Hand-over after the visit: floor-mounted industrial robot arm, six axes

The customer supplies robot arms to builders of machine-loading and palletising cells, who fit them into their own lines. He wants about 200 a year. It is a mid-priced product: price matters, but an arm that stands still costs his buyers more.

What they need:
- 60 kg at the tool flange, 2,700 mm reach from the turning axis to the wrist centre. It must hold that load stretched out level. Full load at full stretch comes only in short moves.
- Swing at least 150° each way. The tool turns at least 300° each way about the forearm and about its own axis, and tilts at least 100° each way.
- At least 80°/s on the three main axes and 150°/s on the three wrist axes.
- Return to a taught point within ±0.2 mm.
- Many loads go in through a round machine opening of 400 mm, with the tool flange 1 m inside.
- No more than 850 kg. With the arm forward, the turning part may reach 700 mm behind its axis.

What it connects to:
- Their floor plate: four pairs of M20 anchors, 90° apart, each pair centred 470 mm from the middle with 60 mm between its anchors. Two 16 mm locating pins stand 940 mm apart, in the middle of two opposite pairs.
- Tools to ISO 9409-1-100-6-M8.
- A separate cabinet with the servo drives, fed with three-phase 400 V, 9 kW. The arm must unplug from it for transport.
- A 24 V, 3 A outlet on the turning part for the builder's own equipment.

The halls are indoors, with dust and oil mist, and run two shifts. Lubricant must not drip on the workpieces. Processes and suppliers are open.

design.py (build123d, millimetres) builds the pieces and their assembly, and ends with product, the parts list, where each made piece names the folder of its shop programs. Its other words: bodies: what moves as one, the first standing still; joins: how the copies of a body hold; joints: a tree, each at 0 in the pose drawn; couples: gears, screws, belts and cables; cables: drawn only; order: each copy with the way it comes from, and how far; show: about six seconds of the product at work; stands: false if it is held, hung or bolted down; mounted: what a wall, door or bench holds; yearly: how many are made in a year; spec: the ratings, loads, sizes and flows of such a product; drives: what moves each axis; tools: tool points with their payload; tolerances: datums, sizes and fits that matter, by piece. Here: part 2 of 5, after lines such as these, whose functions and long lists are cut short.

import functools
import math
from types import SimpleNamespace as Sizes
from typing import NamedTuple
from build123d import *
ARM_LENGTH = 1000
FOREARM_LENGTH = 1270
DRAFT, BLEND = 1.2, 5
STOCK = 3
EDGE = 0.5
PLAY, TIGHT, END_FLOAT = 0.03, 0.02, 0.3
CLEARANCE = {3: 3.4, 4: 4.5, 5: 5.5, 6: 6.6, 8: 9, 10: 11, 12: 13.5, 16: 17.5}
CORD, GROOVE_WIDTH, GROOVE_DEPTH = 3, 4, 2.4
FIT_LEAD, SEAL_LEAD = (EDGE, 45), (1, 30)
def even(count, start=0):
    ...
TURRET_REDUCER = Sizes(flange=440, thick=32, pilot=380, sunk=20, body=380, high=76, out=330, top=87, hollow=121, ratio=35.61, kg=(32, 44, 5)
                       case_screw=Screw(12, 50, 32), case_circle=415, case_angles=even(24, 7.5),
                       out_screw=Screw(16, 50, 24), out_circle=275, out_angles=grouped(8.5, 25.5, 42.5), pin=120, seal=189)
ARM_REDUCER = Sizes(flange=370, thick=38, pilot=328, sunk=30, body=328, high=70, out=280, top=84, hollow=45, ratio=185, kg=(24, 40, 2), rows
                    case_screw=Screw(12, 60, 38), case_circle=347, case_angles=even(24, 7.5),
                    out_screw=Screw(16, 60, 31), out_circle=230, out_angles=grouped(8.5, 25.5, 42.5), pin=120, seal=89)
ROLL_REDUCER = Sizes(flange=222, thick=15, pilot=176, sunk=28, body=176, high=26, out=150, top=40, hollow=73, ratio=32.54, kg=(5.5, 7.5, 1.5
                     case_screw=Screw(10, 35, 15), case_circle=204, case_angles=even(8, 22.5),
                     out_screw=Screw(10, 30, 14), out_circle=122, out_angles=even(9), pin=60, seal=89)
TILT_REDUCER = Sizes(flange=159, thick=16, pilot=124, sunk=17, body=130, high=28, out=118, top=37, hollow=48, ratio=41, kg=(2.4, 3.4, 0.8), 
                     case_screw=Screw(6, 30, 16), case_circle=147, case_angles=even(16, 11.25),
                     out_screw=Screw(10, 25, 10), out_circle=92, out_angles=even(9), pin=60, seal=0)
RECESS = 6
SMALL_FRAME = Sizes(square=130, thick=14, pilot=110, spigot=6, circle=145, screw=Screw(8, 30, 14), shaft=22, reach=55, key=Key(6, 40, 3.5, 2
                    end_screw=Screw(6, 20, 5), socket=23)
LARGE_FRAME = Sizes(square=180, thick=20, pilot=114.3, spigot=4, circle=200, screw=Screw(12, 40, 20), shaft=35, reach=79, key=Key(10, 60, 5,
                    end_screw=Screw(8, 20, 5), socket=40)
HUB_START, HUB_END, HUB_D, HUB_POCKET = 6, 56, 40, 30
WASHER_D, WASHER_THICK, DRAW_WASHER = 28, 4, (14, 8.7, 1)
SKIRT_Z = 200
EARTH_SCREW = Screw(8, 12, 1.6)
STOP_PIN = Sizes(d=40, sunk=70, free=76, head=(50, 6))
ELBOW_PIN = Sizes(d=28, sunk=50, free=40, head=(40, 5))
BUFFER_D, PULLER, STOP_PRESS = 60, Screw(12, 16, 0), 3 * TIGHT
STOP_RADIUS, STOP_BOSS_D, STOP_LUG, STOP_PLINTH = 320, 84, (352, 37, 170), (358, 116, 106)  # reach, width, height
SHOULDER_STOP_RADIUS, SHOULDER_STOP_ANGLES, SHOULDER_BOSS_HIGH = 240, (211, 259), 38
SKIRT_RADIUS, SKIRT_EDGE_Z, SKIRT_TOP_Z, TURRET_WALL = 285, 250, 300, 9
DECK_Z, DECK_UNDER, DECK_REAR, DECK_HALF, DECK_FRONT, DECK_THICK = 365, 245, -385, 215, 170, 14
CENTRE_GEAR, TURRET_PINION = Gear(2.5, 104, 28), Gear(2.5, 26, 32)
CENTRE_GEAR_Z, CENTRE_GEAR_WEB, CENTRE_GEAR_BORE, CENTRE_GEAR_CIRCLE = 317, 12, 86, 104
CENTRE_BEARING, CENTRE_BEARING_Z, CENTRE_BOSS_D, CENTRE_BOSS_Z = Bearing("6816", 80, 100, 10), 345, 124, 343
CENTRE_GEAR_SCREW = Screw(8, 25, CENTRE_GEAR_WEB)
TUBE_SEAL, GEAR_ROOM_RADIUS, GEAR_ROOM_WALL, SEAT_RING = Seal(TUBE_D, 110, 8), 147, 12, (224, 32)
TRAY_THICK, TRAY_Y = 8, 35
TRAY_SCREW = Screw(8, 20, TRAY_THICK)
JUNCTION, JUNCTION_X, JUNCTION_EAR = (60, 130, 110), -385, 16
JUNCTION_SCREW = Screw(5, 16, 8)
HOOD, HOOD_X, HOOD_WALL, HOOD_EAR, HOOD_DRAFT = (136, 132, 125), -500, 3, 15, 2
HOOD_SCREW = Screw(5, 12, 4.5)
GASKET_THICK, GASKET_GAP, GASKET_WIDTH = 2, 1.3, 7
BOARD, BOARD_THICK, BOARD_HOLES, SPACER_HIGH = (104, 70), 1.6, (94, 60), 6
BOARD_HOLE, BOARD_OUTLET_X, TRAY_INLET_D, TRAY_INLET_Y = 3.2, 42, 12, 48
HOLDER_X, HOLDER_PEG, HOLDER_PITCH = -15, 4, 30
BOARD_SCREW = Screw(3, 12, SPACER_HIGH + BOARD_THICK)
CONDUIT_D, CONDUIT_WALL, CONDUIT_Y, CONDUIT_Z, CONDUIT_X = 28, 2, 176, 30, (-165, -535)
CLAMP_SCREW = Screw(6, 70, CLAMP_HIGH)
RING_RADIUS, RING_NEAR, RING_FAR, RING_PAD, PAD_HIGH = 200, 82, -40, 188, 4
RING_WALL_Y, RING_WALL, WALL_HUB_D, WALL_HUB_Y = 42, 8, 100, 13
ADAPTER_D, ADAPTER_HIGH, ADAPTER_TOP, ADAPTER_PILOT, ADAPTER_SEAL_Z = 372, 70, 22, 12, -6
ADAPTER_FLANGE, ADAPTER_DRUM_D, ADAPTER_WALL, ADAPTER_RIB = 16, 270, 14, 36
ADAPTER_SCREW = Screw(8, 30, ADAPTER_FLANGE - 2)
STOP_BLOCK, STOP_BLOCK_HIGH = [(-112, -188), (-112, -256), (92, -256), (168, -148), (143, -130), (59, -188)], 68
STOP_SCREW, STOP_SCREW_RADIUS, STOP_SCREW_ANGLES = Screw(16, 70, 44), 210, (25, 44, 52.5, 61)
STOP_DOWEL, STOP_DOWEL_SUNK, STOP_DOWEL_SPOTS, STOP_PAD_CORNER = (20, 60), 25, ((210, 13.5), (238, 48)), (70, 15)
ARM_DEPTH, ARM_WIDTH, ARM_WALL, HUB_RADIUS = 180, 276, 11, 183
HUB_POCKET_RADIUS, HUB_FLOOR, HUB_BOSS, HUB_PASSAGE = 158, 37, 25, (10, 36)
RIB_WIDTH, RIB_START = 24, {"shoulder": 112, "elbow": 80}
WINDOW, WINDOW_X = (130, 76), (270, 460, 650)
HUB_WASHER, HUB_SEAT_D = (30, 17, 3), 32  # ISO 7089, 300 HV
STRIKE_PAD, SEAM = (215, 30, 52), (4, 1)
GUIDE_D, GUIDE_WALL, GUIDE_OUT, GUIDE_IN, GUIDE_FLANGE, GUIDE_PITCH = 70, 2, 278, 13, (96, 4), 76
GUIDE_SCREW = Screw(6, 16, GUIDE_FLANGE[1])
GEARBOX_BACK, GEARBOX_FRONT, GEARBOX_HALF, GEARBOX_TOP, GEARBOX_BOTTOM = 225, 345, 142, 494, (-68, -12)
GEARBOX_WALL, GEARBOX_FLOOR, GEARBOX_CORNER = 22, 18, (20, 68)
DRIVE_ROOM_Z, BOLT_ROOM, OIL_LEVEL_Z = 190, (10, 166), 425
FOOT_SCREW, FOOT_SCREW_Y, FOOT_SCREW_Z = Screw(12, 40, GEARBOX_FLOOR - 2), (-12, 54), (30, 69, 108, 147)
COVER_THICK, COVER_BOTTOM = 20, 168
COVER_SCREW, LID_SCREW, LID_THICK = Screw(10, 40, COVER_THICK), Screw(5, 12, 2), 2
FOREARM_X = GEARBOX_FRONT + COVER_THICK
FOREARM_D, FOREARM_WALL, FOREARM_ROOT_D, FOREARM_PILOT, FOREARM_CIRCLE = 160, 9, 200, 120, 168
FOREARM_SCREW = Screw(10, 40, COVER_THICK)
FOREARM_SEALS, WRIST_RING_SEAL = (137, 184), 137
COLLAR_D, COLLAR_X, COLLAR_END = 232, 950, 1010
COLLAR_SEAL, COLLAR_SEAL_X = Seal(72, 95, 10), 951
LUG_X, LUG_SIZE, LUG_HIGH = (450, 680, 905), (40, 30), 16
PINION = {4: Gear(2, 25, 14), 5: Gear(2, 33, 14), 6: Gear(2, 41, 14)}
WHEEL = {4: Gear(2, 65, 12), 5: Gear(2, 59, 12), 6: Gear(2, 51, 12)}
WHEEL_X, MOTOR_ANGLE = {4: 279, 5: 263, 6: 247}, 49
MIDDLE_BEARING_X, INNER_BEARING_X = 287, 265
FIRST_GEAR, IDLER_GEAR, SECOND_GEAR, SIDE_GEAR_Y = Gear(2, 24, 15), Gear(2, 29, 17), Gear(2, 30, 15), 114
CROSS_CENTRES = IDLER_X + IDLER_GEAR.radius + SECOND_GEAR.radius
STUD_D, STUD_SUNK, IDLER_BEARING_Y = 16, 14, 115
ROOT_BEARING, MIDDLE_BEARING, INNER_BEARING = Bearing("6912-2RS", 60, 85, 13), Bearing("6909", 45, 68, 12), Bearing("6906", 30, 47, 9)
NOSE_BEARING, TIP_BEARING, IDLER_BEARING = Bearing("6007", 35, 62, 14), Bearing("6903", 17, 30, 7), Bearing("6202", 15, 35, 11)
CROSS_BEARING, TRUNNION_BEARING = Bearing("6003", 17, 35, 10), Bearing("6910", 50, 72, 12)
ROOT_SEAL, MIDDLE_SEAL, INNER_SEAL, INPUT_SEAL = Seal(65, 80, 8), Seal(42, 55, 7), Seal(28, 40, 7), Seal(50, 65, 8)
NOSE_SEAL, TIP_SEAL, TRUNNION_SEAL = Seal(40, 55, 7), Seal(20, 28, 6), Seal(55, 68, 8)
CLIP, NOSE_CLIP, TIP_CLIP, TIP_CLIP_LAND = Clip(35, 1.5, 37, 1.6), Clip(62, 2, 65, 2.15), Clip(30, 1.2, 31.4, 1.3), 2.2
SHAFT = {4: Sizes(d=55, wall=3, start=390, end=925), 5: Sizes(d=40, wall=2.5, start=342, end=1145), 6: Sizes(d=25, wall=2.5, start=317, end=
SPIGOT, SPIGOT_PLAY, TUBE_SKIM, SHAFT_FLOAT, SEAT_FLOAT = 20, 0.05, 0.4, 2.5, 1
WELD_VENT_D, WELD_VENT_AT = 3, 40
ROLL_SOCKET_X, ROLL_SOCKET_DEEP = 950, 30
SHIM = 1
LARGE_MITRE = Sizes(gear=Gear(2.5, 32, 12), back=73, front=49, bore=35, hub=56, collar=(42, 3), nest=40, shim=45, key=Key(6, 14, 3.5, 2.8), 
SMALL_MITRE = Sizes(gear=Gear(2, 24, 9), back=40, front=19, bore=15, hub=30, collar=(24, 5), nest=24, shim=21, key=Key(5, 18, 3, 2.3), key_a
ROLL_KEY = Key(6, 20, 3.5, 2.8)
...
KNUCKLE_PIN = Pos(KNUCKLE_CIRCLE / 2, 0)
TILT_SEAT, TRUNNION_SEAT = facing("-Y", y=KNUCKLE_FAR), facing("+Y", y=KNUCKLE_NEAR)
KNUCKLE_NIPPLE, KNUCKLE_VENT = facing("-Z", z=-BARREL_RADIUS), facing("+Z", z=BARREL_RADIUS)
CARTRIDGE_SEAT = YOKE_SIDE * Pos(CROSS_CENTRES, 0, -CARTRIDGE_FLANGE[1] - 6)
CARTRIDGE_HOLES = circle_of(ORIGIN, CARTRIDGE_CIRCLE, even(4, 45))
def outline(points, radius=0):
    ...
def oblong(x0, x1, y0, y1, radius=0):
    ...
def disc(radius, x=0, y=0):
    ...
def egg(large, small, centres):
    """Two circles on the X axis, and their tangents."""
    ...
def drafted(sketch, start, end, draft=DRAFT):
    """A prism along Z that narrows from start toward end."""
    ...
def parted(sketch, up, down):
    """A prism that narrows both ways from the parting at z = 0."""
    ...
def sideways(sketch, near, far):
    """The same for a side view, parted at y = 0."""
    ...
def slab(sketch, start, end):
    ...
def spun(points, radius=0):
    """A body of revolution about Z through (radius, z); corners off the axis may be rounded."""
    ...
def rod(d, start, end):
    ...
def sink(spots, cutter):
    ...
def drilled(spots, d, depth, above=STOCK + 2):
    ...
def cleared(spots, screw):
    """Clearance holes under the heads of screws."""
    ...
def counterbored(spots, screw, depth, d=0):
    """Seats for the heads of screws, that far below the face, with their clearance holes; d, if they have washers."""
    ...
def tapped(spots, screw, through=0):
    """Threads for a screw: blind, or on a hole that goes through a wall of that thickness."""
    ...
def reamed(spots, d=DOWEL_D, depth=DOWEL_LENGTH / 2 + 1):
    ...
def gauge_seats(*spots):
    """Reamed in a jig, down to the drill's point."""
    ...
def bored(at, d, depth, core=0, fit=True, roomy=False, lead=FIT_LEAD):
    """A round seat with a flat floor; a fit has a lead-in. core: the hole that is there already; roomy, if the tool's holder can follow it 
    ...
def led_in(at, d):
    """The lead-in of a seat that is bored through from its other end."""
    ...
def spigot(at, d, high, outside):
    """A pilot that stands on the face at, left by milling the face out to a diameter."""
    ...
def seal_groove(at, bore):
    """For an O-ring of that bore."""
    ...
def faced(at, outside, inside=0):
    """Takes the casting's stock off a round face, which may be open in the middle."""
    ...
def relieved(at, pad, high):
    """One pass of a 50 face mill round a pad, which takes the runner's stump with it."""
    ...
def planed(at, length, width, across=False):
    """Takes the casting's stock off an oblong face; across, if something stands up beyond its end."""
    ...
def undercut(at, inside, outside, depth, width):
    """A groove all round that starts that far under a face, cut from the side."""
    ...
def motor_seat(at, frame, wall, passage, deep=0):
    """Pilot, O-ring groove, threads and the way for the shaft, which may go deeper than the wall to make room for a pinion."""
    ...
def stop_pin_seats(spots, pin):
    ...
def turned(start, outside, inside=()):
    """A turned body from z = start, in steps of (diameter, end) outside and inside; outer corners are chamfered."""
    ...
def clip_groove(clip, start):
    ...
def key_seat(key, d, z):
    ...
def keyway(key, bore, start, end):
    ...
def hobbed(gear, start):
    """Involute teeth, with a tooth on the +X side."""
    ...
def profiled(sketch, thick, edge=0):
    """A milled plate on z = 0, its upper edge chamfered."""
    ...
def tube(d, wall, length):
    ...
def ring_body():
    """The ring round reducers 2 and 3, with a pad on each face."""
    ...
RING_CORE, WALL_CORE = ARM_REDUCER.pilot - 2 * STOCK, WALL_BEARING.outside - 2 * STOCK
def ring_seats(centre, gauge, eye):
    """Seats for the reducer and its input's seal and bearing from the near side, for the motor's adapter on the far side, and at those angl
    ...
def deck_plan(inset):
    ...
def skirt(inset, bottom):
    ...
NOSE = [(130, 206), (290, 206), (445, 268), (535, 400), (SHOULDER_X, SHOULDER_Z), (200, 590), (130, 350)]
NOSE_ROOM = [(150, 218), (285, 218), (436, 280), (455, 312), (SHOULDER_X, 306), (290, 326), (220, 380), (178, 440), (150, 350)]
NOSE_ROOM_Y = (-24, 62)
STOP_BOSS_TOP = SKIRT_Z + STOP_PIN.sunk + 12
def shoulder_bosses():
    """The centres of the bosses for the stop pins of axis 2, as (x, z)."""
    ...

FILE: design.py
@functools.cache
def turret_outside():
    """The skirt runs on below the casting, as the print of its core."""
    with BuildPart() as turret:
        add(skirt(0, SKIRT_Z - 60) & sideways(oblong(-400, 400, SKIRT_Z - 40, 400), 300, -300))
        add(slab(deck_plan(0), SKIRT_Z, 400) & sideways(oblong(DECK_REAR, 300, DECK_UNDER - 4, DECK_Z - 1, 10), 300, -300))
        add(sideways(oblong(DECK_REAR + 18, 60, DECK_Z - 10, DECK_Z + STOCK + 4), 100, -100) & slab(deck_plan(8), DECK_Z - 10, 400))
        add(sideways(oblong(DECK_REAR + 38, -50, DECK_Z - 10, DECK_Z + STOCK + 4), DECK_HALF - 8, 8 - DECK_HALF))
        add(sideways(oblong(-60, 45, DECK_Z - 10, DECK_Z + STOCK + 4), 135, -135))
        add(sideways(outline(NOSE, 15), RING_NEAR - PAD_HIGH, RING_FAR + PAD_HIGH))
        add(SHOULDER * ring_body())
        fillet(turret.edges(Select.NEW), BLEND)
        for centre in shoulder_bosses():
            add(sideways(disc(STOP_BOSS_D / 2 + 3, *centre), RING_NEAR + SHOULDER_BOSS_HIGH + STOCK, RING_FAR + PAD_HIGH + 2))
        add(slab(disc(STOP_BOSS_D / 2, STOP_RADIUS), SKIRT_Z - 20, STOP_BOSS_TOP + 20) & sideways(oblong(200, 400, SKIRT_Z - STOCK, STOP_BOSS_TOP), 60, -60))
    return turret.part


@functools.cache
def turret_room():
    """The gear room, and the hollows of skirt, deck and nose round it; all open downward."""
    motor = tuple(TURRET_MOTOR_SEAT.position)[:2]
    top, dome = DECK_Z - DECK_THICK, TURRET_REDUCER.pilot - 2 * STOCK
    with BuildPart() as room:
        add(skirt(TURRET_WALL, SKIRT_Z - 40))
        add(slab(deck_plan(TURRET_WALL) & oblong(DECK_REAR + 14, -40, -300, 300), DECK_UNDER + TURRET_WALL, top))
        add(slab(deck_plan(TURRET_WALL) & oblong(DECK_REAR, -40, -300, 300) & disc(SKIRT_RADIUS - 22), SKIRT_Z, top - 10))
        add(Plane.XZ * slab(outline(NOSE_ROOM, 8), -NOSE_ROOM_Y[1], -NOSE_ROOM_Y[0]))
        # the gear room's wall, which rises from the reducer's seat to the skirt and on to the deck
        add(rod(2 * SEAT_RING[0], SKIRT_Z - 40, SKIRT_Z + SEAT_RING[1]), mode=Mode.SUBTRACT)
        add(rod(dome + 2 * GEAR_ROOM_WALL, SKIRT_Z, top) & skirt(-1, SKIRT_Z - 40), mode=Mode.SUBTRACT)
        add(rod(2 * (GEAR_ROOM_RADIUS + GEAR_ROOM_WALL), SKIRT_Z, top), mode=Mode.SUBTRACT)
        add(slab(disc(56, *motor), SKIRT_Z + 30, top), mode=Mode.SUBTRACT)
        # the bosses of the stop pins
        add(slab(disc(STOP_BOSS_D / 2 - 1, STOP_RADIUS), SKIRT_Z - 20, STOP_BOSS_TOP), mode=Mode.SUBTRACT)
        for centre in shoulder_bosses():
            add(Plane.XZ * slab(disc(STOP_BOSS_D / 2 - 6, *centre), -RING_NEAR, STOP_PIN.sunk + 10 - RING_NEAR - SHOULDER_BOSS_HIGH), mode=Mode.SUBTRACT)
        add(rod(dome, SKIRT_Z - 40, top) & skirt(GEAR_ROOM_WALL, SKIRT_Z - 50))
        add(rod(2 * GEAR_ROOM_RADIUS, SKIRT_Z - 40, top))
        add(drafted(disc(CENTRE_BOSS_D / 2 + 2), top, CENTRE_BOSS_Z, 15), mode=Mode.SUBTRACT)
        add(slab(disc(45, *motor), SKIRT_Z + 42, top))
        add(rod(2 * SKIRT_RADIUS + 20, SKIRT_Z - 60, SKIRT_Z - STOCK))
    return room.part


def ring_room():
    """The cored bore of a ring: the grease room, the way through the wall's hub, and the dry room behind it, which is wider."""
    radius, wide, neck, hub = RING_CORE / 2, RING_RADIUS - 14, WALL_CORE / 2, WALL_HUB_D / 2
    near, far, back, end = RING_NEAR + STOCK, RING_FAR - STOCK, RING_WALL_Y - RING_WALL, WALL_HUB_Y - STOCK
    dry = [(radius, far), (radius, -10), (wide, -2), (wide, back - 4), (wide - 4, back), (hub + 6, back), (hub + 1, back - 5), (hub, end)]
    return facing("+Y") * spun([(0, near), (0, far), *dry, (neck, end), (neck, RING_WALL_Y), (radius - 1, RING_WALL_Y), (radius, RING_WALL_Y + 1), (radius, near)])


def make_turret():
    with BuildPart() as turret:
        add(turret_outside())
        add([turret_room(), SHOULDER * ring_room()], mode=Mode.SUBTRACT)
        faced(TURRET_SEAT, 2 * SKIRT_RADIUS, TURRET_REDUCER.pilot - 2 * STOCK)
        bored(TURRET_SEAT, TURRET_REDUCER.pilot, TURRET_REDUCER.sunk + 2, TURRET_REDUCER.pilot - 2 * STOCK, lead=SEAL_LEAD)
        tapped(case_holes(TURRET_REDUCER, TURRET_SEAT), TURRET_REDUCER.case_screw)
        for spot, d in ((TURRET_BUFFER, STOP_BOSS_D), *((spot, STOP_BOSS_D + 4) for spot in within(SHOULDER, SHOULDER_BUFFERS))):
            faced(spot, d)
            stop_pin_seats([spot], STOP_PIN)
        gauge_seats(SKIRT_GAUGE)
        drilled(FIXTURE_HOLES, 8.5, 26)
        planed(DECK * Pos((DECK_REAR + 70) / 2, 0), 70 - DECK_REAR, 2 * DECK_HALF, across=True)
        motor_seat(TURRET_MOTOR_SEAT, SMALL_FRAME, DECK_THICK, 76)
        bored(DECK, TUBE_SEAL.outside, TUBE_SEAL.high)
        bored(DECK * Pos(0, 0, -TUBE_SEAL.high), CENTRE_BEARING.outside, DECK_Z - TUBE_SEAL.high - CENTRE_BOSS_Z + 2)
        tapped(within(TRAY, TRAY_HOLES), TRAY_SCREW, DECK_THICK)
        tapped(on_each(CLAMPS, CLAMP_HOLES), CLAMP_SCREW, DECK_THICK)
        tapped([DECK_VENT], VENT, DECK_THICK)
        ring_seats(SHOULDER, 0, 90)
    return turret.part


CENTRE_GEAR_HOLES = circle_of(Pos(0, 0, CENTRE_GEAR_WEB), CENTRE_GEAR_CIRCLE, even(6))


def make_centre_gear():
    gear = CENTRE_GEAR
    with BuildPart() as wheel:
        turned(0, [(gear.outside, gear.width)], [(CENTRE_GEAR_BORE, CENTRE_GEAR_WEB), (gear.outside - 36, gear.width)])
        cleared(CENTRE_GEAR_HOLES, CENTRE_GEAR_SCREW)
        hobbed(gear, 0)
    return wheel.part


def motor_pinion(gear, start):
    """z = 0 is the motor's flange. The hub sits on the motor's key, under a washer."""
    end = start + gear.width
    nose, pocket = ([], [(HUB_POCKET, end)]) if end > HUB_END else ([(HUB_D, HUB_END)], [])
    with BuildPart() as pinion:
        turned(HUB_START, [(HUB_D, start), (gear.outside, end), *nose], [(SMALL_FRAME.shaft, HUB_END), *pocket])
        keyway(SMALL_FRAME.key, SMALL_FRAME.shaft, HUB_START, HUB_END)
        hobbed(gear, start)
    return pinion.part


def make_turret_pinion():
    return motor_pinion(TURRET_PINION, DECK_Z - CENTRE_GEAR_Z - CENTRE_GEAR.width - 2)


def make_hub_washer():
    with BuildPart() as washer:
        turned(0, [(WASHER_D, WASHER_THICK)], [(CLEARANCE[SMALL_FRAME.end_screw.d], WASHER_THICK)])
    return washer.part


def make_tray():
    """Carries the harness junction and the battery board behind the deck."""
    top = Pos(0, 0, TRAY_THICK)
    with BuildPart() as tray:
        with BuildSketch():
            add(oblong(HOOD_X - HOOD[0] / 2 - 2, -260, -84, 84, 20))
            with Locations(*TRAY_HOLES):
                Circle(CLEARANCE[TRAY_SCREW.d] / 2, mode=Mode.SUBTRACT)
            with Locations(TRAY_INLET):
                Circle(TRAY_INLET_D / 2, mode=Mode.SUBTRACT)
        extrude(amount=TRAY_THICK)
        tapped(within(top * Pos(JUNCTION_X, 0), JUNCTION_HOLES), JUNCTION_SCREW, TRAY_THICK)
        tapped(within(top * Pos(HOOD_X, 0), HOOD_HOLES), HOOD_SCREW, TRAY_THICK)
        tapped(within(top * Pos(HOOD_X, 0), BOARD_SPOTS), BOARD_SCREW)
    return tray.part


def hood_plan(inset):
    length, width = HOOD[0] / 2 - inset, HOOD[1] / 2 - inset
    return oblong(-length, length, -width, width, 28 - inset)


def hood_dome(inset):
    dome = drafted(hood_plan(inset), 0, HOOD[2] - inset, HOOD_DRAFT)
    return dome.fillet(18 - inset, dome.edges().group_by(Axis.Z)[-1])


def hood_outside():
    length, width = HOOD[0] / 2 - 20, HOOD[1] / 2 + HOOD_EAR
    return hood_dome(0).fuse(slab(oblong(-length, length, -width, width, 8), 0, HOOD_SCREW.grip))


def hood_room():
    """The ears stand on the tray, and hold the rim off it by the gasket's gap."""
    gap = drafted(hood_plan(0), 0, GASKET_GAP, HOOD_DRAFT)
    return hood_dome(HOOD_WALL).fuse(gap, *(hole * rod(CLEARANCE[HOOD_SCREW.d] + 0.4, 0, HOOD_SCREW.grip) for hole in HOOD_HOLES))


def make_battery_hood():
    with BuildPart() as hood:
        add(hood_outside())
        add(hood_room(), mode=Mode.SUBTRACT)
    return hood.part


def make_hood_gasket():
    with BuildPart() as gasket:
        with BuildSketch():
            add(hood_plan(0.3))
            add(hood_plan(GASKET_WIDTH), mode=Mode.SUBTRACT)
        extrude(amount=GASKET_THICK)
    return gasket.part


def make_battery_board():
    with BuildPart() as board:
        with BuildSketch():
            Rectangle(*BOARD)
            with Locations(*BOARD_SPOTS):
                Circle(BOARD_HOLE / 2, mode=Mode.SUBTRACT)
            with Locations((HOLDER_X, 0)), GridLocations(0, HOLDER_PITCH, 1, 2):
                Circle(HOLDER_PEG / 2, mode=Mode.SUBTRACT)
        extrude(amount=BOARD_THICK)
    return board.part


def make_conduit():
    return tube(CONDUIT_D, CONDUIT_WALL, CONDUIT_X[0] - CONDUIT_X[1])


# ================================================================ shoulder, elbow and lower arm
ADAPTER_CORE = ARM_REDUCER.pilot - 16


def seal_bore(reducer):
    return round(reducer.pilot - 2 * GROOVE_DEPTH)


@functools.cache
def adapter_outside():
    """A flange, the drum under the motor, and a rib that carries the harness clamp."""
    with BuildSketch() as plan:
        Circle(ADAPTER_DRUM_D / 2)
        add(oblong(6 - ADAPTER_D / 2, 0, -ADAPTER_RIB / 2, ADAPTER_RIB / 2, 8))
        fillet([corner for corner in plan.vertices() if abs(math.hypot(corner.X, corner.Y) - ADAPTER_DRUM_D / 2) < 0.1 and corner.X < 0], 10)
    with BuildPart() as adapter:
        add(drafted(disc(ADAPTER_D / 2), -ADAPTER_PILOT - STOCK, ADAPTER_FLANGE))
        add(drafted(plan.sketch, ADAPTER_FLANGE - 1, ADAPTER_HIGH + STOCK))
        fillet(adapter.edges(Select.NEW), BLEND - 1)
    return adapter.part


def adapter_room():
    spigot_bore, drum, roof = ADAPTER_CORE / 2, ADAPTER_DRUM_D / 2 - ADAPTER_WALL, ADAPTER_HIGH - ADAPTER_TOP
    with BuildPart() as room:
        add(spun([(0, -ADAPTER_PILOT - STOCK), (spigot_bore, -ADAPTER_PILOT - STOCK), (spigot_bore - 1, 0), (drum, 0), (drum - 2, roof), (0, roof)]))
        fillet([edge for edge in room.edges().filter_by(GeomType.CIRCLE) if edge.center().Z > -1], BLEND)
    return room.part


def make_motor_adapter():
    """Carries the motor. The motor's pilot is bored through from the spigot's side, so that the two run true to each other."""
    with BuildPart() as adapter:
        add(adapter_outside())
        add(adapter_room(), mode=Mode.SUBTRACT)
        end = facing("-Z", z=-ADAPTER_PILOT)
        faced(end, ADAPTER_D, ARM_REDUCER.pilot - 20)
        spigot(facing("-Z"), ARM_REDUCER.pilot, ADAPTER_PILOT, ADAPTER_D + 1)
        undercut(end, seal_bore(ARM_REDUCER), ARM_REDUCER.pilot, ADAPTER_PILOT + ADAPTER_SEAL_Z - GROOVE_WIDTH / 2, GROOVE_WIDTH)
        bored(facing("-Z", z=ADAPTER_HIGH - ADAPTER_TOP), LARGE_FRAME.pilot, ADAPTER_TOP + STOCK + EDGE, roomy=True)
        faced(ADAPTER_FACE, ADAPTER_D, LARGE_FRAME.pilot - 10)
        led_in(ADAPTER_FACE, LARGE_FRAME.pilot)
        seal_groove(ADAPTER_FACE, LARGE_FRAME.seal)
        tapped(motor_holes(LARGE_FRAME, ADAPTER_FACE), LARGE_FRAME.screw, ADAPTER_TOP)
        counterbored(raised(ADAPTER_HOLES, ADAPTER_SCREW.grip), ADAPTER_SCREW, ADAPTER_FLANGE - ADAPTER_SCREW.grip)
        tapped(within(TRUNK_CLAMP, CLAMP_HOLES), CLAMP_SCREW)
    return adapter.part


def make_stop_block():
    """Holds two buffers in the way of the lower arm's flanks. Its dowel holes are reamed together with the elbow ring's."""
    here = ELBOW_STOP.inverse()
    with BuildPart() as block:
        profiled(outline(STOP_BLOCK, 12), STOP_BLOCK_HIGH, 1)
        counterbored(raised(within(here, STOP_HOLES), STOP_SCREW.grip), STOP_SCREW, STOP_BLOCK_HIGH - STOP_SCREW.grip)
        reamed(raised(within(here, STOP_DOWELS), STOP_BLOCK_HIGH), STOP_DOWEL[0], STOP_BLOCK_HIGH + 0.5)
        stop_pin_seats(within(here, ELBOW_BUFFERS), ELBOW_PIN)
    return block.part


def stop_pin(pin):
    """Pressed in until its head lies on the buffer. The thread in the head takes a puller."""
    head, thick = pin.head
    with BuildPart() as piece:
        turned(0.5 - pin.sunk, [(pin.d + STOP_PRESS, pin.free), (head, pin.free + thick)])
        tapped([Pos(0, 0, pin.free + thick)], PULLER)
    return piece.part


def make_stop_pin():
    return stop_pin(STOP_PIN)


def make_elbow_pin():
    return stop_pin(ELBOW_PIN)


@functools.cache
def lower_arm_outside():
    with BuildSketch() as plan:
        with Locations(*HUBS.values()):
            Circle(HUB_RADIUS)
        add(oblong(0, ARM_LENGTH, -ARM_WIDTH / 2, ARM_WIDTH / 2))
        fillet([corner for corner in plan.vertices() if abs(abs(corner.Y) - ARM_WIDTH / 2) < 1], 30)
    with BuildPart() as arm:
        add(drafted(plan.sketch, STOCK, ARM_DEPTH))
        fillet(arm.edges().group_by(Axis.Z)[-1], 6)
        # the joint of the pattern's two lengths leaves a bead across each flank
        add(drafted(oblong(-SEAM[0] / 2 - 3.5, SEAM[0] / 2 + 3.5, -ARM_WIDTH / 2 - SEAM[1], ARM_WIDTH / 2 + SEAM[1], 1).moved(Pos(ARM_LENGTH / 2, 0)), STOCK, ARM_DEPTH - 8))
        for name, hub in HUBS.items():
            add(hub * drafted(disc(HUB_RADIUS - 13), STOCK, -STOCK, 10))
            with BuildSketch() as pocket:
                Circle(HUB_POCKET_RADIUS)
                with PolarLocations(0, 3):
                    add(oblong(RIB_START[name], HUB_RADIUS, -RIB_WIDTH / 2, RIB_WIDTH / 2, 6), mode=Mode.SUBTRACT)
                fillet([corner for corner in pocket.vertices() if math.hypot(corner.X, corner.Y) > HUB_POCKET_RADIUS - 1], 12)
            room = drafted(pocket.sketch, ARM_DEPTH, HUB_FLOOR, 1.5)
            add(hub * room.fillet(BLEND, room.edges().group_by(Axis.Z)[0]), mode=Mode.SUBTRACT)
            add(hub * drafted(disc(42), HUB_FLOOR, HUB_FLOOR + HUB_BOSS, 25))
    return arm.part


def window_shape():
    return oblong(-WINDOW[0] / 2, WINDOW[0] / 2, -WINDOW[1] / 2, WINDOW[1] / 2, 16)


@functools.cache
def lower_arm_room():
    """The beam's hollow; its core is held through the three windows."""
    half = ARM_WIDTH / 2 - ARM_WALL
    with BuildSketch() as plan:
        add(oblong(0, ARM_LENGTH, -half, half))
        with Locations(*HUBS.values()):
            Circle(HUB_RADIUS - 12, mode=Mode.SUBTRACT)
        fillet(plan.vertices(), 15)
    with BuildPart() as room:
        add(drafted(plan.sketch, STOCK + ARM_WALL, ARM_DEPTH - ARM_WALL))
        fillet(room.edges().filter_by(Plane.XY), 6)
        for x in WINDOW_X:
            add(Pos(x, 0) * slab(window_shape(), ARM_DEPTH - 2 * ARM_WALL, ARM_DEPTH))
        # the flanks are thick where the stops meet them
        reach, thick, high = STRIKE_PAD
        for hub in (ORIGIN, Pos(ARM_LENGTH, 0)):
            for way in (-1, 1):
                add(hub * Pos(0, way * ARM_WIDTH / 2) * slab(oblong(-reach, reach, -thick, thick, 15), 0, high), mode=Mode.SUBTRACT)
    return room.part


def make_lower_arm():
    with BuildPart() as arm:
        add(lower_arm_outside())
        add(lower_arm_room(), mode=Mode.SUBTRACT)
        for name, hub in HUBS.items():
            faced(hub * facing("-Z"), 2 * (HUB_RADIUS - 13))
            bored(hub * facing("-Z"), ARM_REDUCER.out, RECESS)
            counterbored(HUB_HOLES[name], HUB_SCREW, HUB_FLOOR - RECESS - HUB_SCREW.grip, HUB_SEAT_D)
            reamed(flipped([output_pin(ARM_REDUCER, hub * Pos(0, 0, RECESS))]))
        relieved(facing("-Z", z=STOCK + EDGE), 2 * (HUB_RADIUS - 15), 2 * STOCK + EDGE)
        drilled(flipped(HUB_NIPPLES, HUB_FLOOR + HUB_BOSS - RECESS), *HUB_PASSAGE)
        tapped(HUB_NIPPLES, NIPPLE, HUB_FLOOR + HUB_BOSS - RECESS - HUB_PASSAGE[1])
        gauge_seats(*HUB_GAUGES)
        for guide in GUIDES:
            bored(guide, GUIDE_D + 0.5, ARM_WALL + 2, fit=False)
        tapped(on_each(GUIDES, GUIDE_HOLES), GUIDE_SCREW, ARM_WALL)
        tapped([ARM_EARTH_POINT], EARTH_SCREW, ARM_WALL)
        drilled(ARM_FIXTURE_HOLES, 8.5, ARM_WALL + 1)
    return arm.part


def make_guide_tube():
    return tube(GUIDE_D, GUIDE_WALL, GUIDE_IN + GUIDE_OUT)


def make_guide_flange():
    side, thick = GUIDE_FLANGE
    with BuildPart() as flange:
        with BuildSketch():
            RectangleRounded(side, side, 10)
            Circle(GUIDE_D / 2 + 0.2, mode=Mode.SUBTRACT)
            with Locations(*GUIDE_HOLES):
                Circle(CLEARANCE[GUIDE_SCREW.d] / 2, mode=Mode.SUBTRACT)
        extrude(amount=thick)
    return flange.part


ELBOW_WEB = [(0, 0), (150, -120), (GEARBOX_BACK + STOCK + 2, GEARBOX_BOTTOM[0]), (GEARBOX_BACK + STOCK + 2, RING_RADIUS - 1), (20, RING_RADIUS - 1)]


@functools.cache
def elbow_outside():
    with BuildPart() as elbow:
        add(ring_body())
        add(sideways(outline(ELBOW_WEB, 5), RING_NEAR - PAD_HIGH, RING_FAR + PAD_HIGH))
        fillet(elbow.edges(Select.NEW), BLEND)
        # the pad under the stop block
        x, z = STOP_PAD_CORNER
        add(sideways(oblong(x, 300, z, 300, 8), RING_NEAR + STOCK, -10) & sideways(outline(ELBOW_WEB, 5), RING_NEAR + 10, -10))
    return elbow.part

def elbow_room():
    """The web is hollow between the two rows of the foot's screws."""
    web = outline([(0, 0), (140, -105), (GEARBOX_BACK - 19, GEARBOX_BOTTOM[0] + 8), (GEARBOX_BACK - 19, RING_RADIUS - 16), (20, RING_RADIUS - 16)], 12)
    with BuildPart() as room:
        add([ring_room(), Plane.XZ * slab(web - disc(RING_RADIUS - 22), -FOOT_SCREW_Y[1] + 16, -FOOT_SCREW_Y[0] - 9)])
        sink(RING_FIXTURE_HOLES, rod(26, RING_FAR - RING_NEAR, 0))
    return room.part


def make_elbow_ring():
    with BuildPart() as elbow:
        add(elbow_outside())
        add(elbow_room(), mode=Mode.SUBTRACT)
        ring_seats(ORIGIN, 180, 135)
        for side in (RING_FIXTURE_HOLES, flipped(RING_FIXTURE_HOLES, RING_NEAR - RING_FAR)):
            drilled(raised(side, STOCK), 15, 13)
            drilled(raised(side, STOCK), 8.5, (RING_NEAR - RING_FAR) / 2 + STOCK + 1)
        planed(facing("+X", GEARBOX_BACK, (RING_NEAR + RING_FAR) / 2, (RING_RADIUS + GEARBOX_BOTTOM[0]) / 2 - 3), RING_RADIUS - GEARBOX_BOTTOM[0] + 10, RING_NEAR - RING_FAR)
        tapped(FOOT_HOLES, FOOT_SCREW)
        reamed(FOOT_DOWELS)
        (x0, z0), (x1, z1) = STOP_PAD_CORNER, ELBOW_WEB[3]
        planed(facing("+Y", (x0 + x1) / 2, RING_NEAR, (z0 + z1) / 2), x1 - x0, z1 - z0)
        tapped(STOP_HOLES, STOP_SCREW)
        reamed(STOP_DOWELS, STOP_DOWEL[0], STOP_DOWEL_SUNK + 1)
    return elbow.part


# ================================================================ gearbox and forearm
def gearbox_section(inset, bottom, radius, corner=GEARBOX_CORNER[1]):
    """Seen from the front: (y, z)."""
    half, top = GEARBOX_HALF - inset, GEARBOX_TOP - inset
    return outline([(-half, bottom), (half, bottom), (half, top - corner), (half - corner, top), (corner - half, top), (-half, top - corner)], radius)


@functools.cache
def gearbox_casting():
    back, front, floor = GEARBOX_BACK - STOCK, GEARBOX_FRONT + STOCK, GEARBOX_BACK + GEARBOX_FLOOR
    half = GEARBOX_HALF - GEARBOX_WALL - 2
    with BuildPart() as box:
        for x, corner in zip((back, front), GEARBOX_CORNER):
            inset = (x - back) * math.tan(math.radians(DRAFT))
            with BuildSketch(Plane.YZ.offset(x)):
                add(gearbox_section(inset, GEARBOX_BOTTOM[0] + inset, 12, corner))
        loft(ruled=True)
        add(Plane.XZ * slab(outline([(back + 8, GEARBOX_BOTTOM[0]), (front + 8, GEARBOX_BOTTOM[0]), (front + 8, GEARBOX_BOTTOM[1] + 4)]), -200, 200), mode=Mode.SUBTRACT)
        for section in (gearbox_section(GEARBOX_WALL + 2, DRIVE_ROOM_Z, 14, 46), oblong(-half, half, *BOLT_ROOM, 14)):
            room = drafted(section, front, floor, 2)
            add(Plane.YZ * room.fillet(4, room.edges().group_by(Axis.Z)[0]), mode=Mode.SUBTRACT)
    return box.part


def make_gearbox():
    middle, length = (GEARBOX_TOP + GEARBOX_BOTTOM[0]) / 2, GEARBOX_TOP - GEARBOX_BOTTOM[0]
    with BuildPart() as box:
        add(gearbox_casting())
        for low, high in ((GEARBOX_BOTTOM[0], DRIVE_ROOM_Z), (DRIVE_ROOM_Z, GEARBOX_TOP)):
            planed(facing("-X", GEARBOX_BACK, z=(low + high) / 2), high - low, 2 * GEARBOX_HALF, across=True)
        planed(facing("+X", GEARBOX_FRONT, z=middle), length, 2 * GEARBOX_HALF)
        motor_seat(MOTOR_SEATS[4], SMALL_FRAME, GEARBOX_FLOOR, 68)
        for axis in (5, 6):
            motor_seat(MOTOR_SEATS[axis], SMALL_FRAME, GEARBOX_FLOOR, PINION[axis].outside + 6, WHEEL_X[axis] - GEARBOX_BACK + PINION[axis].width + 2)
        tapped([OIL_FILLER], VENT, 2 * GEARBOX_WALL + 4)
        tapped([OIL_LEVEL], VENT, GEARBOX_WALL + 10)
        counterbored(raised(FOOT_HOLES, FOOT_SCREW.grip), FOOT_SCREW, GEARBOX_FLOOR - FOOT_SCREW.grip)
        reamed(flipped(FOOT_DOWELS))
        tapped(within(ELBOW_JUNCTION, ELBOW_JUNCTION_HOLES), JUNCTION_SCREW)
        tapped(COVER_HOLES, COVER_SCREW)
        reamed(COVER_DOWELS)
        tapped(LID_HOLES, LID_SCREW)
    return box.part


GEARBOX_FACE = Location(Plane.YZ.offset(GEARBOX_FRONT))
ON_FACE = GEARBOX_FACE.inverse()
ROOT_BEARING_X = FOREARM_X - RECESS
ROOT_SEAL_X = ROOT_BEARING_X - ROOT_SEAL.high - 2


def make_gearbox_cover():
    """Closes the drive room, carries the forearm, and keeps the root bearing in it."""
    root, recess, seat = ON_FACE * FOREARM_ROOT, RECESS + END_FLOAT, FOREARM_X - ROOT_SEAL_X
    with BuildPart() as cover:
        profiled(gearbox_section(2.5, COVER_BOTTOM, 10), COVER_THICK, 2)
        bored(root, FOREARM_PILOT, recess)
        bored(root * Pos(0, 0, -recess), ROOT_SEAL.outside, seat - recess)
        bored(root * Pos(0, 0, -seat), ROOT_SEAL.shaft + 5, COVER_THICK - seat, fit=False)
        cleared(within(root, FOREARM_HOLES), FOREARM_SCREW)
        for bore in FOREARM_SEALS:
            seal_groove(root, bore)
        reamed([root * FOREARM_DOWEL])
        cleared(raised(within(ON_FACE, COVER_HOLES), COVER_THICK), COVER_SCREW)
        reamed(flipped(within(ON_FACE, COVER_DOWELS)))
        tapped([ON_FACE * OIL_DRAIN], VENT, COVER_THICK)
    return cover.part


def make_gearbox_lid():
    """Covers the screws of the gearbox's foot."""
    with BuildPart() as lid:
        with BuildSketch():
            add(oblong(3 - GEARBOX_HALF, GEARBOX_HALF - 3, GEARBOX_BOTTOM[1] + 4, COVER_BOTTOM - 1, 6))
            with Locations(*(hole.position for hole in within(ON_FACE, LID_HOLES))):
                Circle(CLEARANCE[LID_SCREW.d] / 2, mode=Mode.SUBTRACT)
        extrude(amount=LID_THICK)
    return lid.part


FOREARM_END, COLLAR_START = COLLAR_END - FOREARM_X, COLLAR_X - FOREARM_X
ROOT_CORE, COLLAR_CORE, WEB_CORE = ROOT_BEARING.outside - 10, ROLL_REDUCER.pilot - 2 * STOCK, COLLAR_SEAL.outside - 2 * STOCK
WEB_BACK, WEB_FRONT = COLLAR_SEAL_X - FOREARM_X - 4, COLLAR_SEAL_X - FOREARM_X + COLLAR_SEAL.high + 1


@functools.cache
def forearm_outside():
    """Drawn along Z from the root's face, with its lugs toward +X."""
    root, shaft, collar = FOREARM_ROOT_D / 2, FOREARM_D / 2, COLLAR_D / 2
    with BuildPart() as forearm:
        add(spun([(0, -30), (root, -30), (root, 24), (shaft, 48), (shaft, COLLAR_START - 22), (collar, COLLAR_START), (collar, FOREARM_END + 20), (0, FOREARM_END + 20)], 8))
        add(sideways(oblong(-150, 150, -30, FOREARM_END + STOCK + 2), 150, -150) & rod(300, -RECESS - STOCK, FOREARM_END + 30), mode=Mode.INTERSECT)
        for x in LUG_X:
            z = x - FOREARM_X
            add(sideways(oblong(shaft - 10, shaft + LUG_HIGH, z - LUG_SIZE[0] / 2, z + LUG_SIZE[0] / 2, 4), LUG_SIZE[1] / 2, -LUG_SIZE[1] / 2))
            fillet(forearm.edges(Select.NEW), 3)
    return forearm.part


def forearm_room():
    """A web in the collar holds the seal that keeps the grease of reducer 4 out of the tube."""
    bore, root, collar, web = FOREARM_D / 2 - FOREARM_WALL, ROOT_CORE / 2, COLLAR_CORE / 2, WEB_CORE / 2
    return spun([(0, -20), (root, -20), (root, 22), (bore, 50), (bore, WEB_BACK), (web, WEB_BACK), (web, WEB_FRONT), (collar, WEB_FRONT), (collar, FOREARM_END + 20), (0, FOREARM_END + 20)], 3)


def make_forearm():
    with BuildPart() as forearm:
        add(forearm_outside())
        add(forearm_room(), mode=Mode.SUBTRACT)
        faced(facing("-Z", z=-RECESS), FOREARM_ROOT_D, ROOT_CORE)
        spigot(facing("-Z"), FOREARM_PILOT, RECESS, FOREARM_ROOT_D + 1)
        bored(facing("-Z", z=-RECESS), ROOT_BEARING.sliding_seat, ROOT_BEARING.width, ROOT_CORE)
        tapped(flipped(FOREARM_HOLES), FOREARM_SCREW)
        reamed(flipped([FOREARM_DOWEL]))
        faced(COLLAR_SEAT, COLLAR_D, COLLAR_CORE)
        bored(COLLAR_SEAT, ROLL_REDUCER.pilot, ROLL_REDUCER.sunk + 2, COLLAR_CORE, lead=SEAL_LEAD)
        tapped(case_holes(ROLL_REDUCER, COLLAR_SEAT), ROLL_REDUCER.case_screw)
        drilled(COLLAR_FIXTURE_HOLES, 15, 13)
        drilled(COLLAR_FIXTURE_HOLES, 8.5, COLLAR_END - COLLAR_X + 20)
        tapped(LUGS, VENT)
        gauge_seats(COLLAR_GAUGE)
        bored(Pos(0, 0, WEB_FRONT), COLLAR_SEAL.outside, COLLAR_SEAL.high + 1, WEB_CORE)
        for at, plug in ((COLLAR_NIPPLE, NIPPLE), (COLLAR_VENT, VENT)):
            tapped([at], plug, (COLLAR_D - COLLAR_CORE) / 2)
    return forearm.part


# ================================================================ wrist drive
# The shafts and their ends are drawn along Z, which is the elbow's X.
def wrist_pinion(axis):
    return motor_pinion(PINION[axis], WHEEL_X[axis] - GEARBOX_BACK - (PINION[axis].width - WHEEL[axis].width) / 2)


def make_roll_pinion():
    return wrist_pinion(4)


def make_tilt_pinion():
    return wrist_pinion(5)


def make_flange_pinion():
    return wrist_pinion(6)


def tube_seat(axis):
    return SHAFT[axis].d - 2 * SHAFT[axis].wall + TUBE_SKIM


def tube_spigot(axis):
    """Slides into its seat in the shaft's tube, up to a shoulder, before the two are welded."""
    return tube_seat(axis) - SPIGOT_PLAY


def shaft_tube(axis, vented=False):
    shaft, seat = SHAFT[axis], tube_seat(axis)
    length, deep = shaft.end - shaft.start, SPIGOT + 2
    with BuildPart() as piece:
        turned(0, [(shaft.d, length)], [(seat, deep), (seat - TUBE_SKIM, length - deep), (seat, length)])
        if vented:
            drilled([radial(shaft.d / 2, 90, WELD_VENT_AT)], WELD_VENT_D, shaft.wall + 1)
    return piece.part


def make_outer_tube():
    return shaft_tube(4)


def make_middle_tube():
    return shaft_tube(5)


def make_inner_tube():
    return shaft_tube(6, vented=True)


NOSE_CLIP_X = FOREARM_LENGTH - LARGE_MITRE.back - SHIM
NOSE_BEARING_X = NOSE_CLIP_X - NOSE_BEARING.width
TIP_CLIP_X = FOREARM_LENGTH - SMALL_MITRE.back - SHIM
TIP_BEARING_X = TIP_CLIP_X - TIP_BEARING.width
MIDDLE_SEAT_X, INNER_SEAT_X = MIDDLE_BEARING_X + MIDDLE_BEARING.width + SHAFT_FLOAT, INNER_BEARING_X + INNER_BEARING.width + SHAFT_FLOAT
# where each seal's back lies on its shoulder
MIDDLE_SEAL_X, INNER_SEAL_X = MIDDLE_SEAT_X + MIDDLE_SEAL.high + 1, INNER_SEAT_X + INNER_SEAL.high + 1
NOSE_SEAL_X, TIP_SEAL_X = NOSE_BEARING_X - NOSE_SEAL.high - 1, TIP_BEARING_X - TIP_SEAL.high - 1
ROLL_KEY_X = ROLL_SOCKET_X + (ROLL_SOCKET_DEEP - SHAFT_FLOAT) / 2
OUTER_BORE, MIDDLE_BORE = SHAFT[5].d + 4, SHAFT[6].d + 5


def make_roll_gear():
    """The rear end of the outer shaft. The middle shaft's bearing floats in it."""
    gear, start, shaft = WHEEL[4], WHEEL_X[4], SHAFT[4]
    with BuildPart() as wheel:
        turned(start, [(gear.outside, start + gear.width), (MIDDLE_BEARING.outside + 12, MIDDLE_SEAL_X), (ROOT_SEAL.shaft, ROOT_BEARING_X), (ROOT_BEARING.journal, ROOT_BEARING_X + ROOT_BEARING.width),
                       (shaft.d, shaft.start), (tube_spigot(4), shaft.start + SPIGOT)],
               [(MIDDLE_BEARING.sliding_seat, MIDDLE_SEAT_X), (MIDDLE_SEAL.outside, MIDDLE_SEAL_X), (OUTER_BORE, shaft.start + SPIGOT)])
        hobbed(gear, start)
    return wheel.part


def make_outer_end():
    """Slides in the keyed socket of the input of reducer 4, whose own bearings carry it."""
    shaft, end = SHAFT[4], ROLL_SOCKET_X + ROLL_SOCKET_DEEP - SHAFT_FLOAT
    with BuildPart() as stub:
        turned(shaft.end - SPIGOT, [(tube_spigot(4), shaft.end), (shaft.d - PLAY, end)], [(OUTER_BORE, end)])
        key_seat(ROLL_KEY, shaft.d, ROLL_KEY_X)
    return stub.part


def make_middle_gear():
    """The rear end of the middle shaft; the inner shaft's bearing floats in it."""
    gear, start, shaft = WHEEL[5], WHEEL_X[5], SHAFT[5]
    with BuildPart() as wheel:
        turned(start, [(gear.outside, start + gear.width), (INNER_BEARING.outside + 12, INNER_SEAT_X + 5), (51, MIDDLE_BEARING_X), (MIDDLE_BEARING.journal, MIDDLE_BEARING_X + MIDDLE_BEARING.width),
                       (MIDDLE_SEAL.shaft, MIDDLE_SEAL_X + 2), (shaft.d, shaft.start), (tube_spigot(5), shaft.start + SPIGOT)],
               [(INNER_BEARING.sliding_seat, INNER_SEAT_X), (INNER_SEAL.outside, INNER_SEAL_X), (MIDDLE_BORE, shaft.start + SPIGOT)])
        hobbed(gear, start)
    return wheel.part


def make_middle_end():
    """Carries the large mitre gear, and holds the bearing of the inner shaft's tip close behind the small one, between a shoulder and a circlip."""
    shaft, mitre, end = SHAFT[5], LARGE_MITRE, TIP_CLIP_X + TIP_CLIP.width + TIP_CLIP_LAND
    with BuildPart() as stub:
        turned(shaft.end - SPIGOT, [(tube_spigot(5), shaft.end), (NOSE_SEAL.shaft, NOSE_BEARING_X), (NOSE_BEARING.journal, NOSE_CLIP_X), (mitre.bore - PLAY, end)],
               [(MIDDLE_BORE, NOSE_BEARING_X - 3), (TIP_SEAL.shaft + 2, TIP_SEAL_X), (TIP_SEAL.outside, TIP_BEARING_X), (TIP_BEARING.seat, end)])
        clip_groove(TIP_CLIP, TIP_CLIP_X)
        key_seat(mitre.key, mitre.bore, FOREARM_LENGTH - mitre.key_at)
    return stub.part


def make_inner_gear():
    gear, start, shaft = WHEEL[6], WHEEL_X[6], SHAFT[6]
    with BuildPart() as wheel:
        turned(start, [(gear.outside, start + gear.width), (35, INNER_BEARING_X), (INNER_BEARING.journal, INNER_BEARING_X + INNER_BEARING.width), (INNER_SEAL.shaft, INNER_SEAL_X + 2), (shaft.d, shaft.start), (tube_spigot(6), shaft.start + SPIGOT)])
        hobbed(gear, start)
    return wheel.part


def make_inner_end():
    shaft, mitre = SHAFT[6], SMALL_MITRE
    end = FOREARM_LENGTH - mitre.front - 1
    with BuildPart() as stub:
        turned(shaft.end - SPIGOT, [(tube_spigot(6), shaft.end), (shaft.d, shaft.end + 6), (TIP_SEAL.shaft, TIP_BEARING_X), (TIP_BEARING.journal, TIP_BEARING_X + TIP_BEARING.width), (mitre.bore - PLAY, end)])
        key_seat(mitre.key, mitre.bore, FOREARM_LENGTH - mitre.key_at)
        tapped([facing("+Z", z=end)], END_SCREW)
    return stub.part


# ================================================================ wrist
WRIST_RING_TOP = WRIST_RING_THICK + RECESS - 1
WRIST_RING_HOLES = output_holes(ROLL_REDUCER, Pos(0, 0, RECESS + ROLL_REDUCER.out_screw.grip))
UNDER_KNUCKLE = Pos(0, 0, WRIST_RING_THICK) * Rot(0, 0, -90)
KNUCKLE_THREADS = within(UNDER_KNUCKLE, KNUCKLE_HOLES)


def make_wrist_ring():
    """Joins the output of reducer 4 to the knuckle."""
    with BuildPart() as ring:
        turned(0, [(WRIST_RING_D, WRIST_RING_THICK), (WRIST_PILOT - PLAY, WRIST_RING_TOP)], [(ROLL_REDUCER.out, RECESS), (SLEEVE_SEAT, WRIST_RING_TOP)])
        counterbored(WRIST_RING_HOLES, ROLL_REDUCER.out_screw, WRIST_RING_TOP - RECESS - ROLL_REDUCER.out_screw.grip)
        seal_groove(facing("-Z", z=RECESS), WRIST_RING_SEAL)
        tapped(KNUCKLE_THREADS, KNUCKLE_SCREW, WRIST_RING_THICK)
        reamed([UNDER_KNUCKLE * KNUCKLE_PIN, *flipped([output_pin(ROLL_REDUCER, Pos(0, 0, RECESS))])])
        gauge_seats(radial(WRIST_RING_D / 2, 90, WRIST_RING_THICK / 2))
    return ring.part


def make_bearing_sleeve():
    """Pressed into the wrist ring; it holds the middle shaft's bearing close to the mitre gear."""
    end = NOSE_CLIP_X + 7
    with BuildPart() as sleeve:
        turned(WRIST_RING_X + RECESS + 1, [(SLEEVE_SEAT + 0.09, WRIST_RING_X + WRIST_RING_TOP), (SLEEVE_D, end)], [(SLEEVE_BORE, NOSE_SEAL_X), (NOSE_SEAL.outside, NOSE_BEARING_X), (NOSE_BEARING.seat, end)])
        clip_groove(NOSE_CLIP, NOSE_CLIP_X)
    return sleeve.part


@functools.cache
def knuckle_outside():
    """The origin is the wrist's centre."""
    flange_front = KNUCKLE_BACK + KNUCKLE_SCREW.grip
    with BuildPart() as knuckle:
        for x, half_width, half_height in NECK:
            with BuildSketch(Plane.YZ.offset(x)):
                Ellipse(half_width, half_height)
        loft()
        add(facing("+X") * rod(KNUCKLE_FLANGE_D, KNUCKLE_BACK - 10, flange_front + 10) & parted(oblong(KNUCKLE_BACK - STOCK - 2, flange_front + STOCK + 2, -150, 150), 150, 150))
        head = spun([(0, KNUCKLE_FAR - 20), (DRUM_RADIUS, KNUCKLE_FAR - 20), (DRUM_RADIUS, -60), (BARREL_RADIUS, -36), (BARREL_RADIUS, KNUCKLE_NEAR + 20), (0, KNUCKLE_NEAR + 20)], 8)
        add(facing("+Y") * head & parted(oblong(-150, 150, KNUCKLE_FAR - STOCK - 2, KNUCKLE_NEAR + STOCK + 1), 150, 150))
        fillet(knuckle.edges(Select.NEW), 4)
    return knuckle.part


NECK_CORE, DRUM_CORE, TRUNNION_CORE = WRIST_PILOT - 8, 96, CARTRIDGE_D - 8


@functools.cache
def knuckle_room():
    with BuildPart() as room:
        add(facing("+X") * spun([(0, KNUCKLE_BACK - 20), (NECK_CORE / 2, KNUCKLE_BACK - 20), (NECK_CORE / 2, -182), (46, -108), (46, -5), (0, -5)]))
        add(facing("+Y") * spun([(0, KNUCKLE_FAR - 20), (DRUM_CORE / 2, KNUCKLE_FAR - 20), (DRUM_CORE / 2, 40), (TRUNNION_CORE / 2, 50), (TRUNNION_CORE / 2, KNUCKLE_NEAR + 20), (0, KNUCKLE_NEAR + 20)]))
    return room.part


def make_knuckle():
    back = facing("-X", KNUCKLE_BACK)
    with BuildPart() as knuckle:
        add(knuckle_outside())
        add(knuckle_room(), mode=Mode.SUBTRACT)
        faced(back, KNUCKLE_FLANGE_D, NECK_CORE)
        bored(back, WRIST_PILOT, RECESS + 1, NECK_CORE)
        # the seat of the screws' heads, cut from the side
        undercut(back, 2 * NECK[0][1] + 4, KNUCKLE_FLANGE_D, KNUCKLE_SCREW.grip, 8)
        drilled(flipped(within(KNUCKLE_SEAT, KNUCKLE_HOLES)), CLEARANCE[KNUCKLE_SCREW.d], KNUCKLE_SCREW.grip + 1)
        reamed(flipped([KNUCKLE_SEAT * KNUCKLE_PIN]))
        gauge_seats(facing("+Z", y=KNUCKLE_FAR + 12, z=DRUM_RADIUS))
        faced(TILT_SEAT, 2 * DRUM_RADIUS, DRUM_CORE)
        bored(TILT_SEAT, TILT_REDUCER.pilot, TILT_REDUCER.sunk + 1, DRUM_CORE, lead=SEAL_LEAD)
        tapped(case_holes(TILT_REDUCER, TILT_SEAT), TILT_REDUCER.case_screw)
        faced(TRUNNION_SEAT, 2 * BARREL_RADIUS, TRUNNION_CORE)
        bored(TRUNNION_SEAT, CARTRIDGE_D, KNUCKLE_NEAR - 44, TRUNNION_CORE)
        tapped(within(TRUNNION_SEAT, CARTRIDGE_HOLES), CARTRIDGE_SCREW)
        for at, plug in ((KNUCKLE_NIPPLE, NIPPLE), (KNUCKLE_VENT, VENT)):
            tapped([at], plug, BARREL_RADIUS - DRUM_CORE / 2)
    return knuckle.part


CLIP_Y = CROSS_BEARING_Y[1] + CROSS_BEARING.width


def cartridge(outside, flange):
    """A cross shaft's two bearings slide into it, between a lip and a circlip. z = 0 is the wrist's middle plane."""
    with BuildPart() as body:
        turned(CARTRIDGE_Y[0], outside, [(CROSS_BEARING.outside - 5, CROSS_BEARING_Y[0] - END_FLOAT), (CROSS_BEARING.sliding_seat, CARTRIDGE_Y[1])])
        clip_groove(CLIP, CLIP_Y)
        cleared(raised(CARTRIDGE_HOLES, flange + CARTRIDGE_FLANGE[1]), CARTRIDGE_SCREW)
    return body.part


TRUNNION_BEARING_Y = YOKE_NEAR - TRUNNION_BEARING.width
TRUNNION_SEAL_Y = TRUNNION_BEARING_Y - SEAT_FLOAT - TRUNNION_SEAL.high - 0.5
CARTRIDGE_FLANGE_Y = CARTRIDGE_SEAT.position.Y


def make_trunnion():
    """The first cross shaft's cartridge; the yoke's near cheek turns on it."""
    d, thick = CARTRIDGE_FLANGE
    return cartridge([(CARTRIDGE_D - PLAY, KNUCKLE_NEAR), (d, KNUCKLE_NEAR + thick), (TRUNNION_SEAL.shaft, TRUNNION_BEARING_Y), (TRUNNION_BEARING.journal, CARTRIDGE_Y[1])], KNUCKLE_NEAR)


def make_cartridge():
    d, thick = CARTRIDGE_FLANGE
    return cartridge([(CARTRIDGE_D - PLAY, CARTRIDGE_FLANGE_Y), (d, CARTRIDGE_FLANGE_Y + thick), (46, CARTRIDGE_Y[1])], CARTRIDGE_FLANGE_Y)


CROSS_KEY_Y = (SMALL_MITRE.key_at, CLIP_Y + 11)


def make_cross_shaft():
    mitre, bearing = SMALL_MITRE, CROSS_BEARING
    inner, outer = CROSS_BEARING_Y
    with BuildPart() as shaft:
        turned(mitre.front + 1, [(mitre.bore - PLAY, inner), (bearing.journal, inner + bearing.width), (CROSS_SHAFT_D, outer), (bearing.journal, CLIP_Y), (mitre.bore - PLAY, CROSS_SHAFT_END)])
        for y in CROSS_KEY_Y:
            key_seat(mitre.key, mitre.bore, y)
        tapped([facing("-Z", z=mitre.front + 1), facing("+Z", z=CROSS_SHAFT_END)], END_SCREW)
    return shaft.part


def side_gear(gear):
    """On a cross shaft's key, between a shim and a washer."""
    start, end = CLIP_Y + SHIM, SIDE_GEAR_Y + gear.width
    with BuildPart() as wheel:
        turned(start, [(24, SIDE_GEAR_Y), (gear.outside, end)], [(SMALL_MITRE.bore, CROSS_SHAFT_END + 1), (END_WASHER[0] + 4, end)])
        keyway(SMALL_MITRE.key, SMALL_MITRE.bore, start, CROSS_SHAFT_END + 1)
        hobbed(gear, SIDE_GEAR_Y)
    return wheel.part


def make_first_gear():
    return side_gear(FIRST_GEAR)


def make_second_gear():
    return side_gear(SECOND_GEAR)


IDLER_CLIP_Y = IDLER_BEARING_Y + IDLER_BEARING.width
STUD_SHANK, STUD_JOURNAL = STUD_D + 2 * TIGHT, IDLER_BEARING.bore - 0.005


def make_idler_gear():
    """Its bearing is pressed in against a lip, under a circlip."""
    gear, start = IDLER_GEAR, SIDE_GEAR_Y - 1
    with BuildPart() as wheel:
        turned(start, [(gear.outside, start + gear.width)], [(IDLER_BEARING.outside - 5, IDLER_BEARING_Y), (IDLER_BEARING.seat, start + gear.width)])
        clip_groove(CLIP, IDLER_CLIP_Y)
        hobbed(gear, start)
    return wheel.part


def make_idler_stud():
    """Pressed into the yoke. The bearing slides onto it, and is clamped by a washer."""
    end = IDLER_CLIP_Y - 1
    with BuildPart() as stud:
        turned(YOKE_NEAR - STUD_SUNK, [(STUD_SHANK, YOKE_NEAR), (21, IDLER_BEARING_Y), (STUD_JOURNAL, end)])
        tapped([facing("+Z", z=end)], END_SCREW)
    return stud.part


YOKE_MIDDLE, YOKE_CORES = (YOKE_NEAR + YOKE_FAR) / 2, (CARTRIDGE_D - 8, 50)


def yoke_section(inset):
    with BuildSketch() as section, Locations((YOKE_MIDDLE, 0)):
        Ellipse(*(radius - inset for radius in YOKE_SECTION))
    return Plane.YZ * slab(section.sketch, 0, YOKE_FRONT + 15)


@functools.cache
def yoke_outside():
    """The origin is the wrist's centre. The bridge's back is a wedge, which passes the knuckle's neck at full tilt."""
    front, near, far = YOKE_FRONT + STOCK + 2, YOKE_NEAR + STOCK + 1, YOKE_FAR - STOCK - 1
    cheek = YOKE_NEAR - YOKE_CHEEK
    with BuildPart() as yoke:
        add(yoke_section(0))
        with BuildSketch(Plane.XZ):
            add(egg(YOKE_NOSE + 234, YOKE_NOSE, 300).mirror(Plane.YZ).moved(Pos(CROSS_CENTRES + 300, 0)))
        extrude(amount=200, both=True, mode=Mode.INTERSECT)
        add(facing("+Y") * slab(egg(*OVAL_RADII, CROSS_CENTRES), cheek - 5, near + 5) & parted(oblong(-80, front + 10, cheek, near + 10), 100, 100))
        fillet(yoke.edges(Select.NEW), 3)
        plan = outline([(-80, near), (-80, 30), (50, 30), (60, -10), (DRUM_RADIUS + 4, -45), (DRUM_RADIUS + 4, far), (front, far), (front, near)])
        add(parted(plan, 100, 100), mode=Mode.INTERSECT)
    return yoke.part


@functools.cache
def yoke_room():
    """The bridge is hollow round the mitre gears, and cored for the cartridge and for reducer 6. Its far wall holds the cheek's screws."""
    back, front = CROSS_CENTRES - 13, YOKE_FRONT - 18
    with BuildPart() as room:
        add(Plane.XZ * slab(outline([(back, -22), (front, -76), (front, 76), (back, 22)], 8), -CARTRIDGE_Y[0] + 2, -YOKE_FAR - YOKE_FAR_WALL))
        add(yoke_section(12), mode=Mode.INTERSECT)
        add(facing("+Y", CROSS_CENTRES) * rod(YOKE_CORES[0], 10, YOKE_NEAR + 10))
        add(facing("+X") * rod(YOKE_CORES[1], front - 10, YOKE_FRONT + 10))
    return room.part
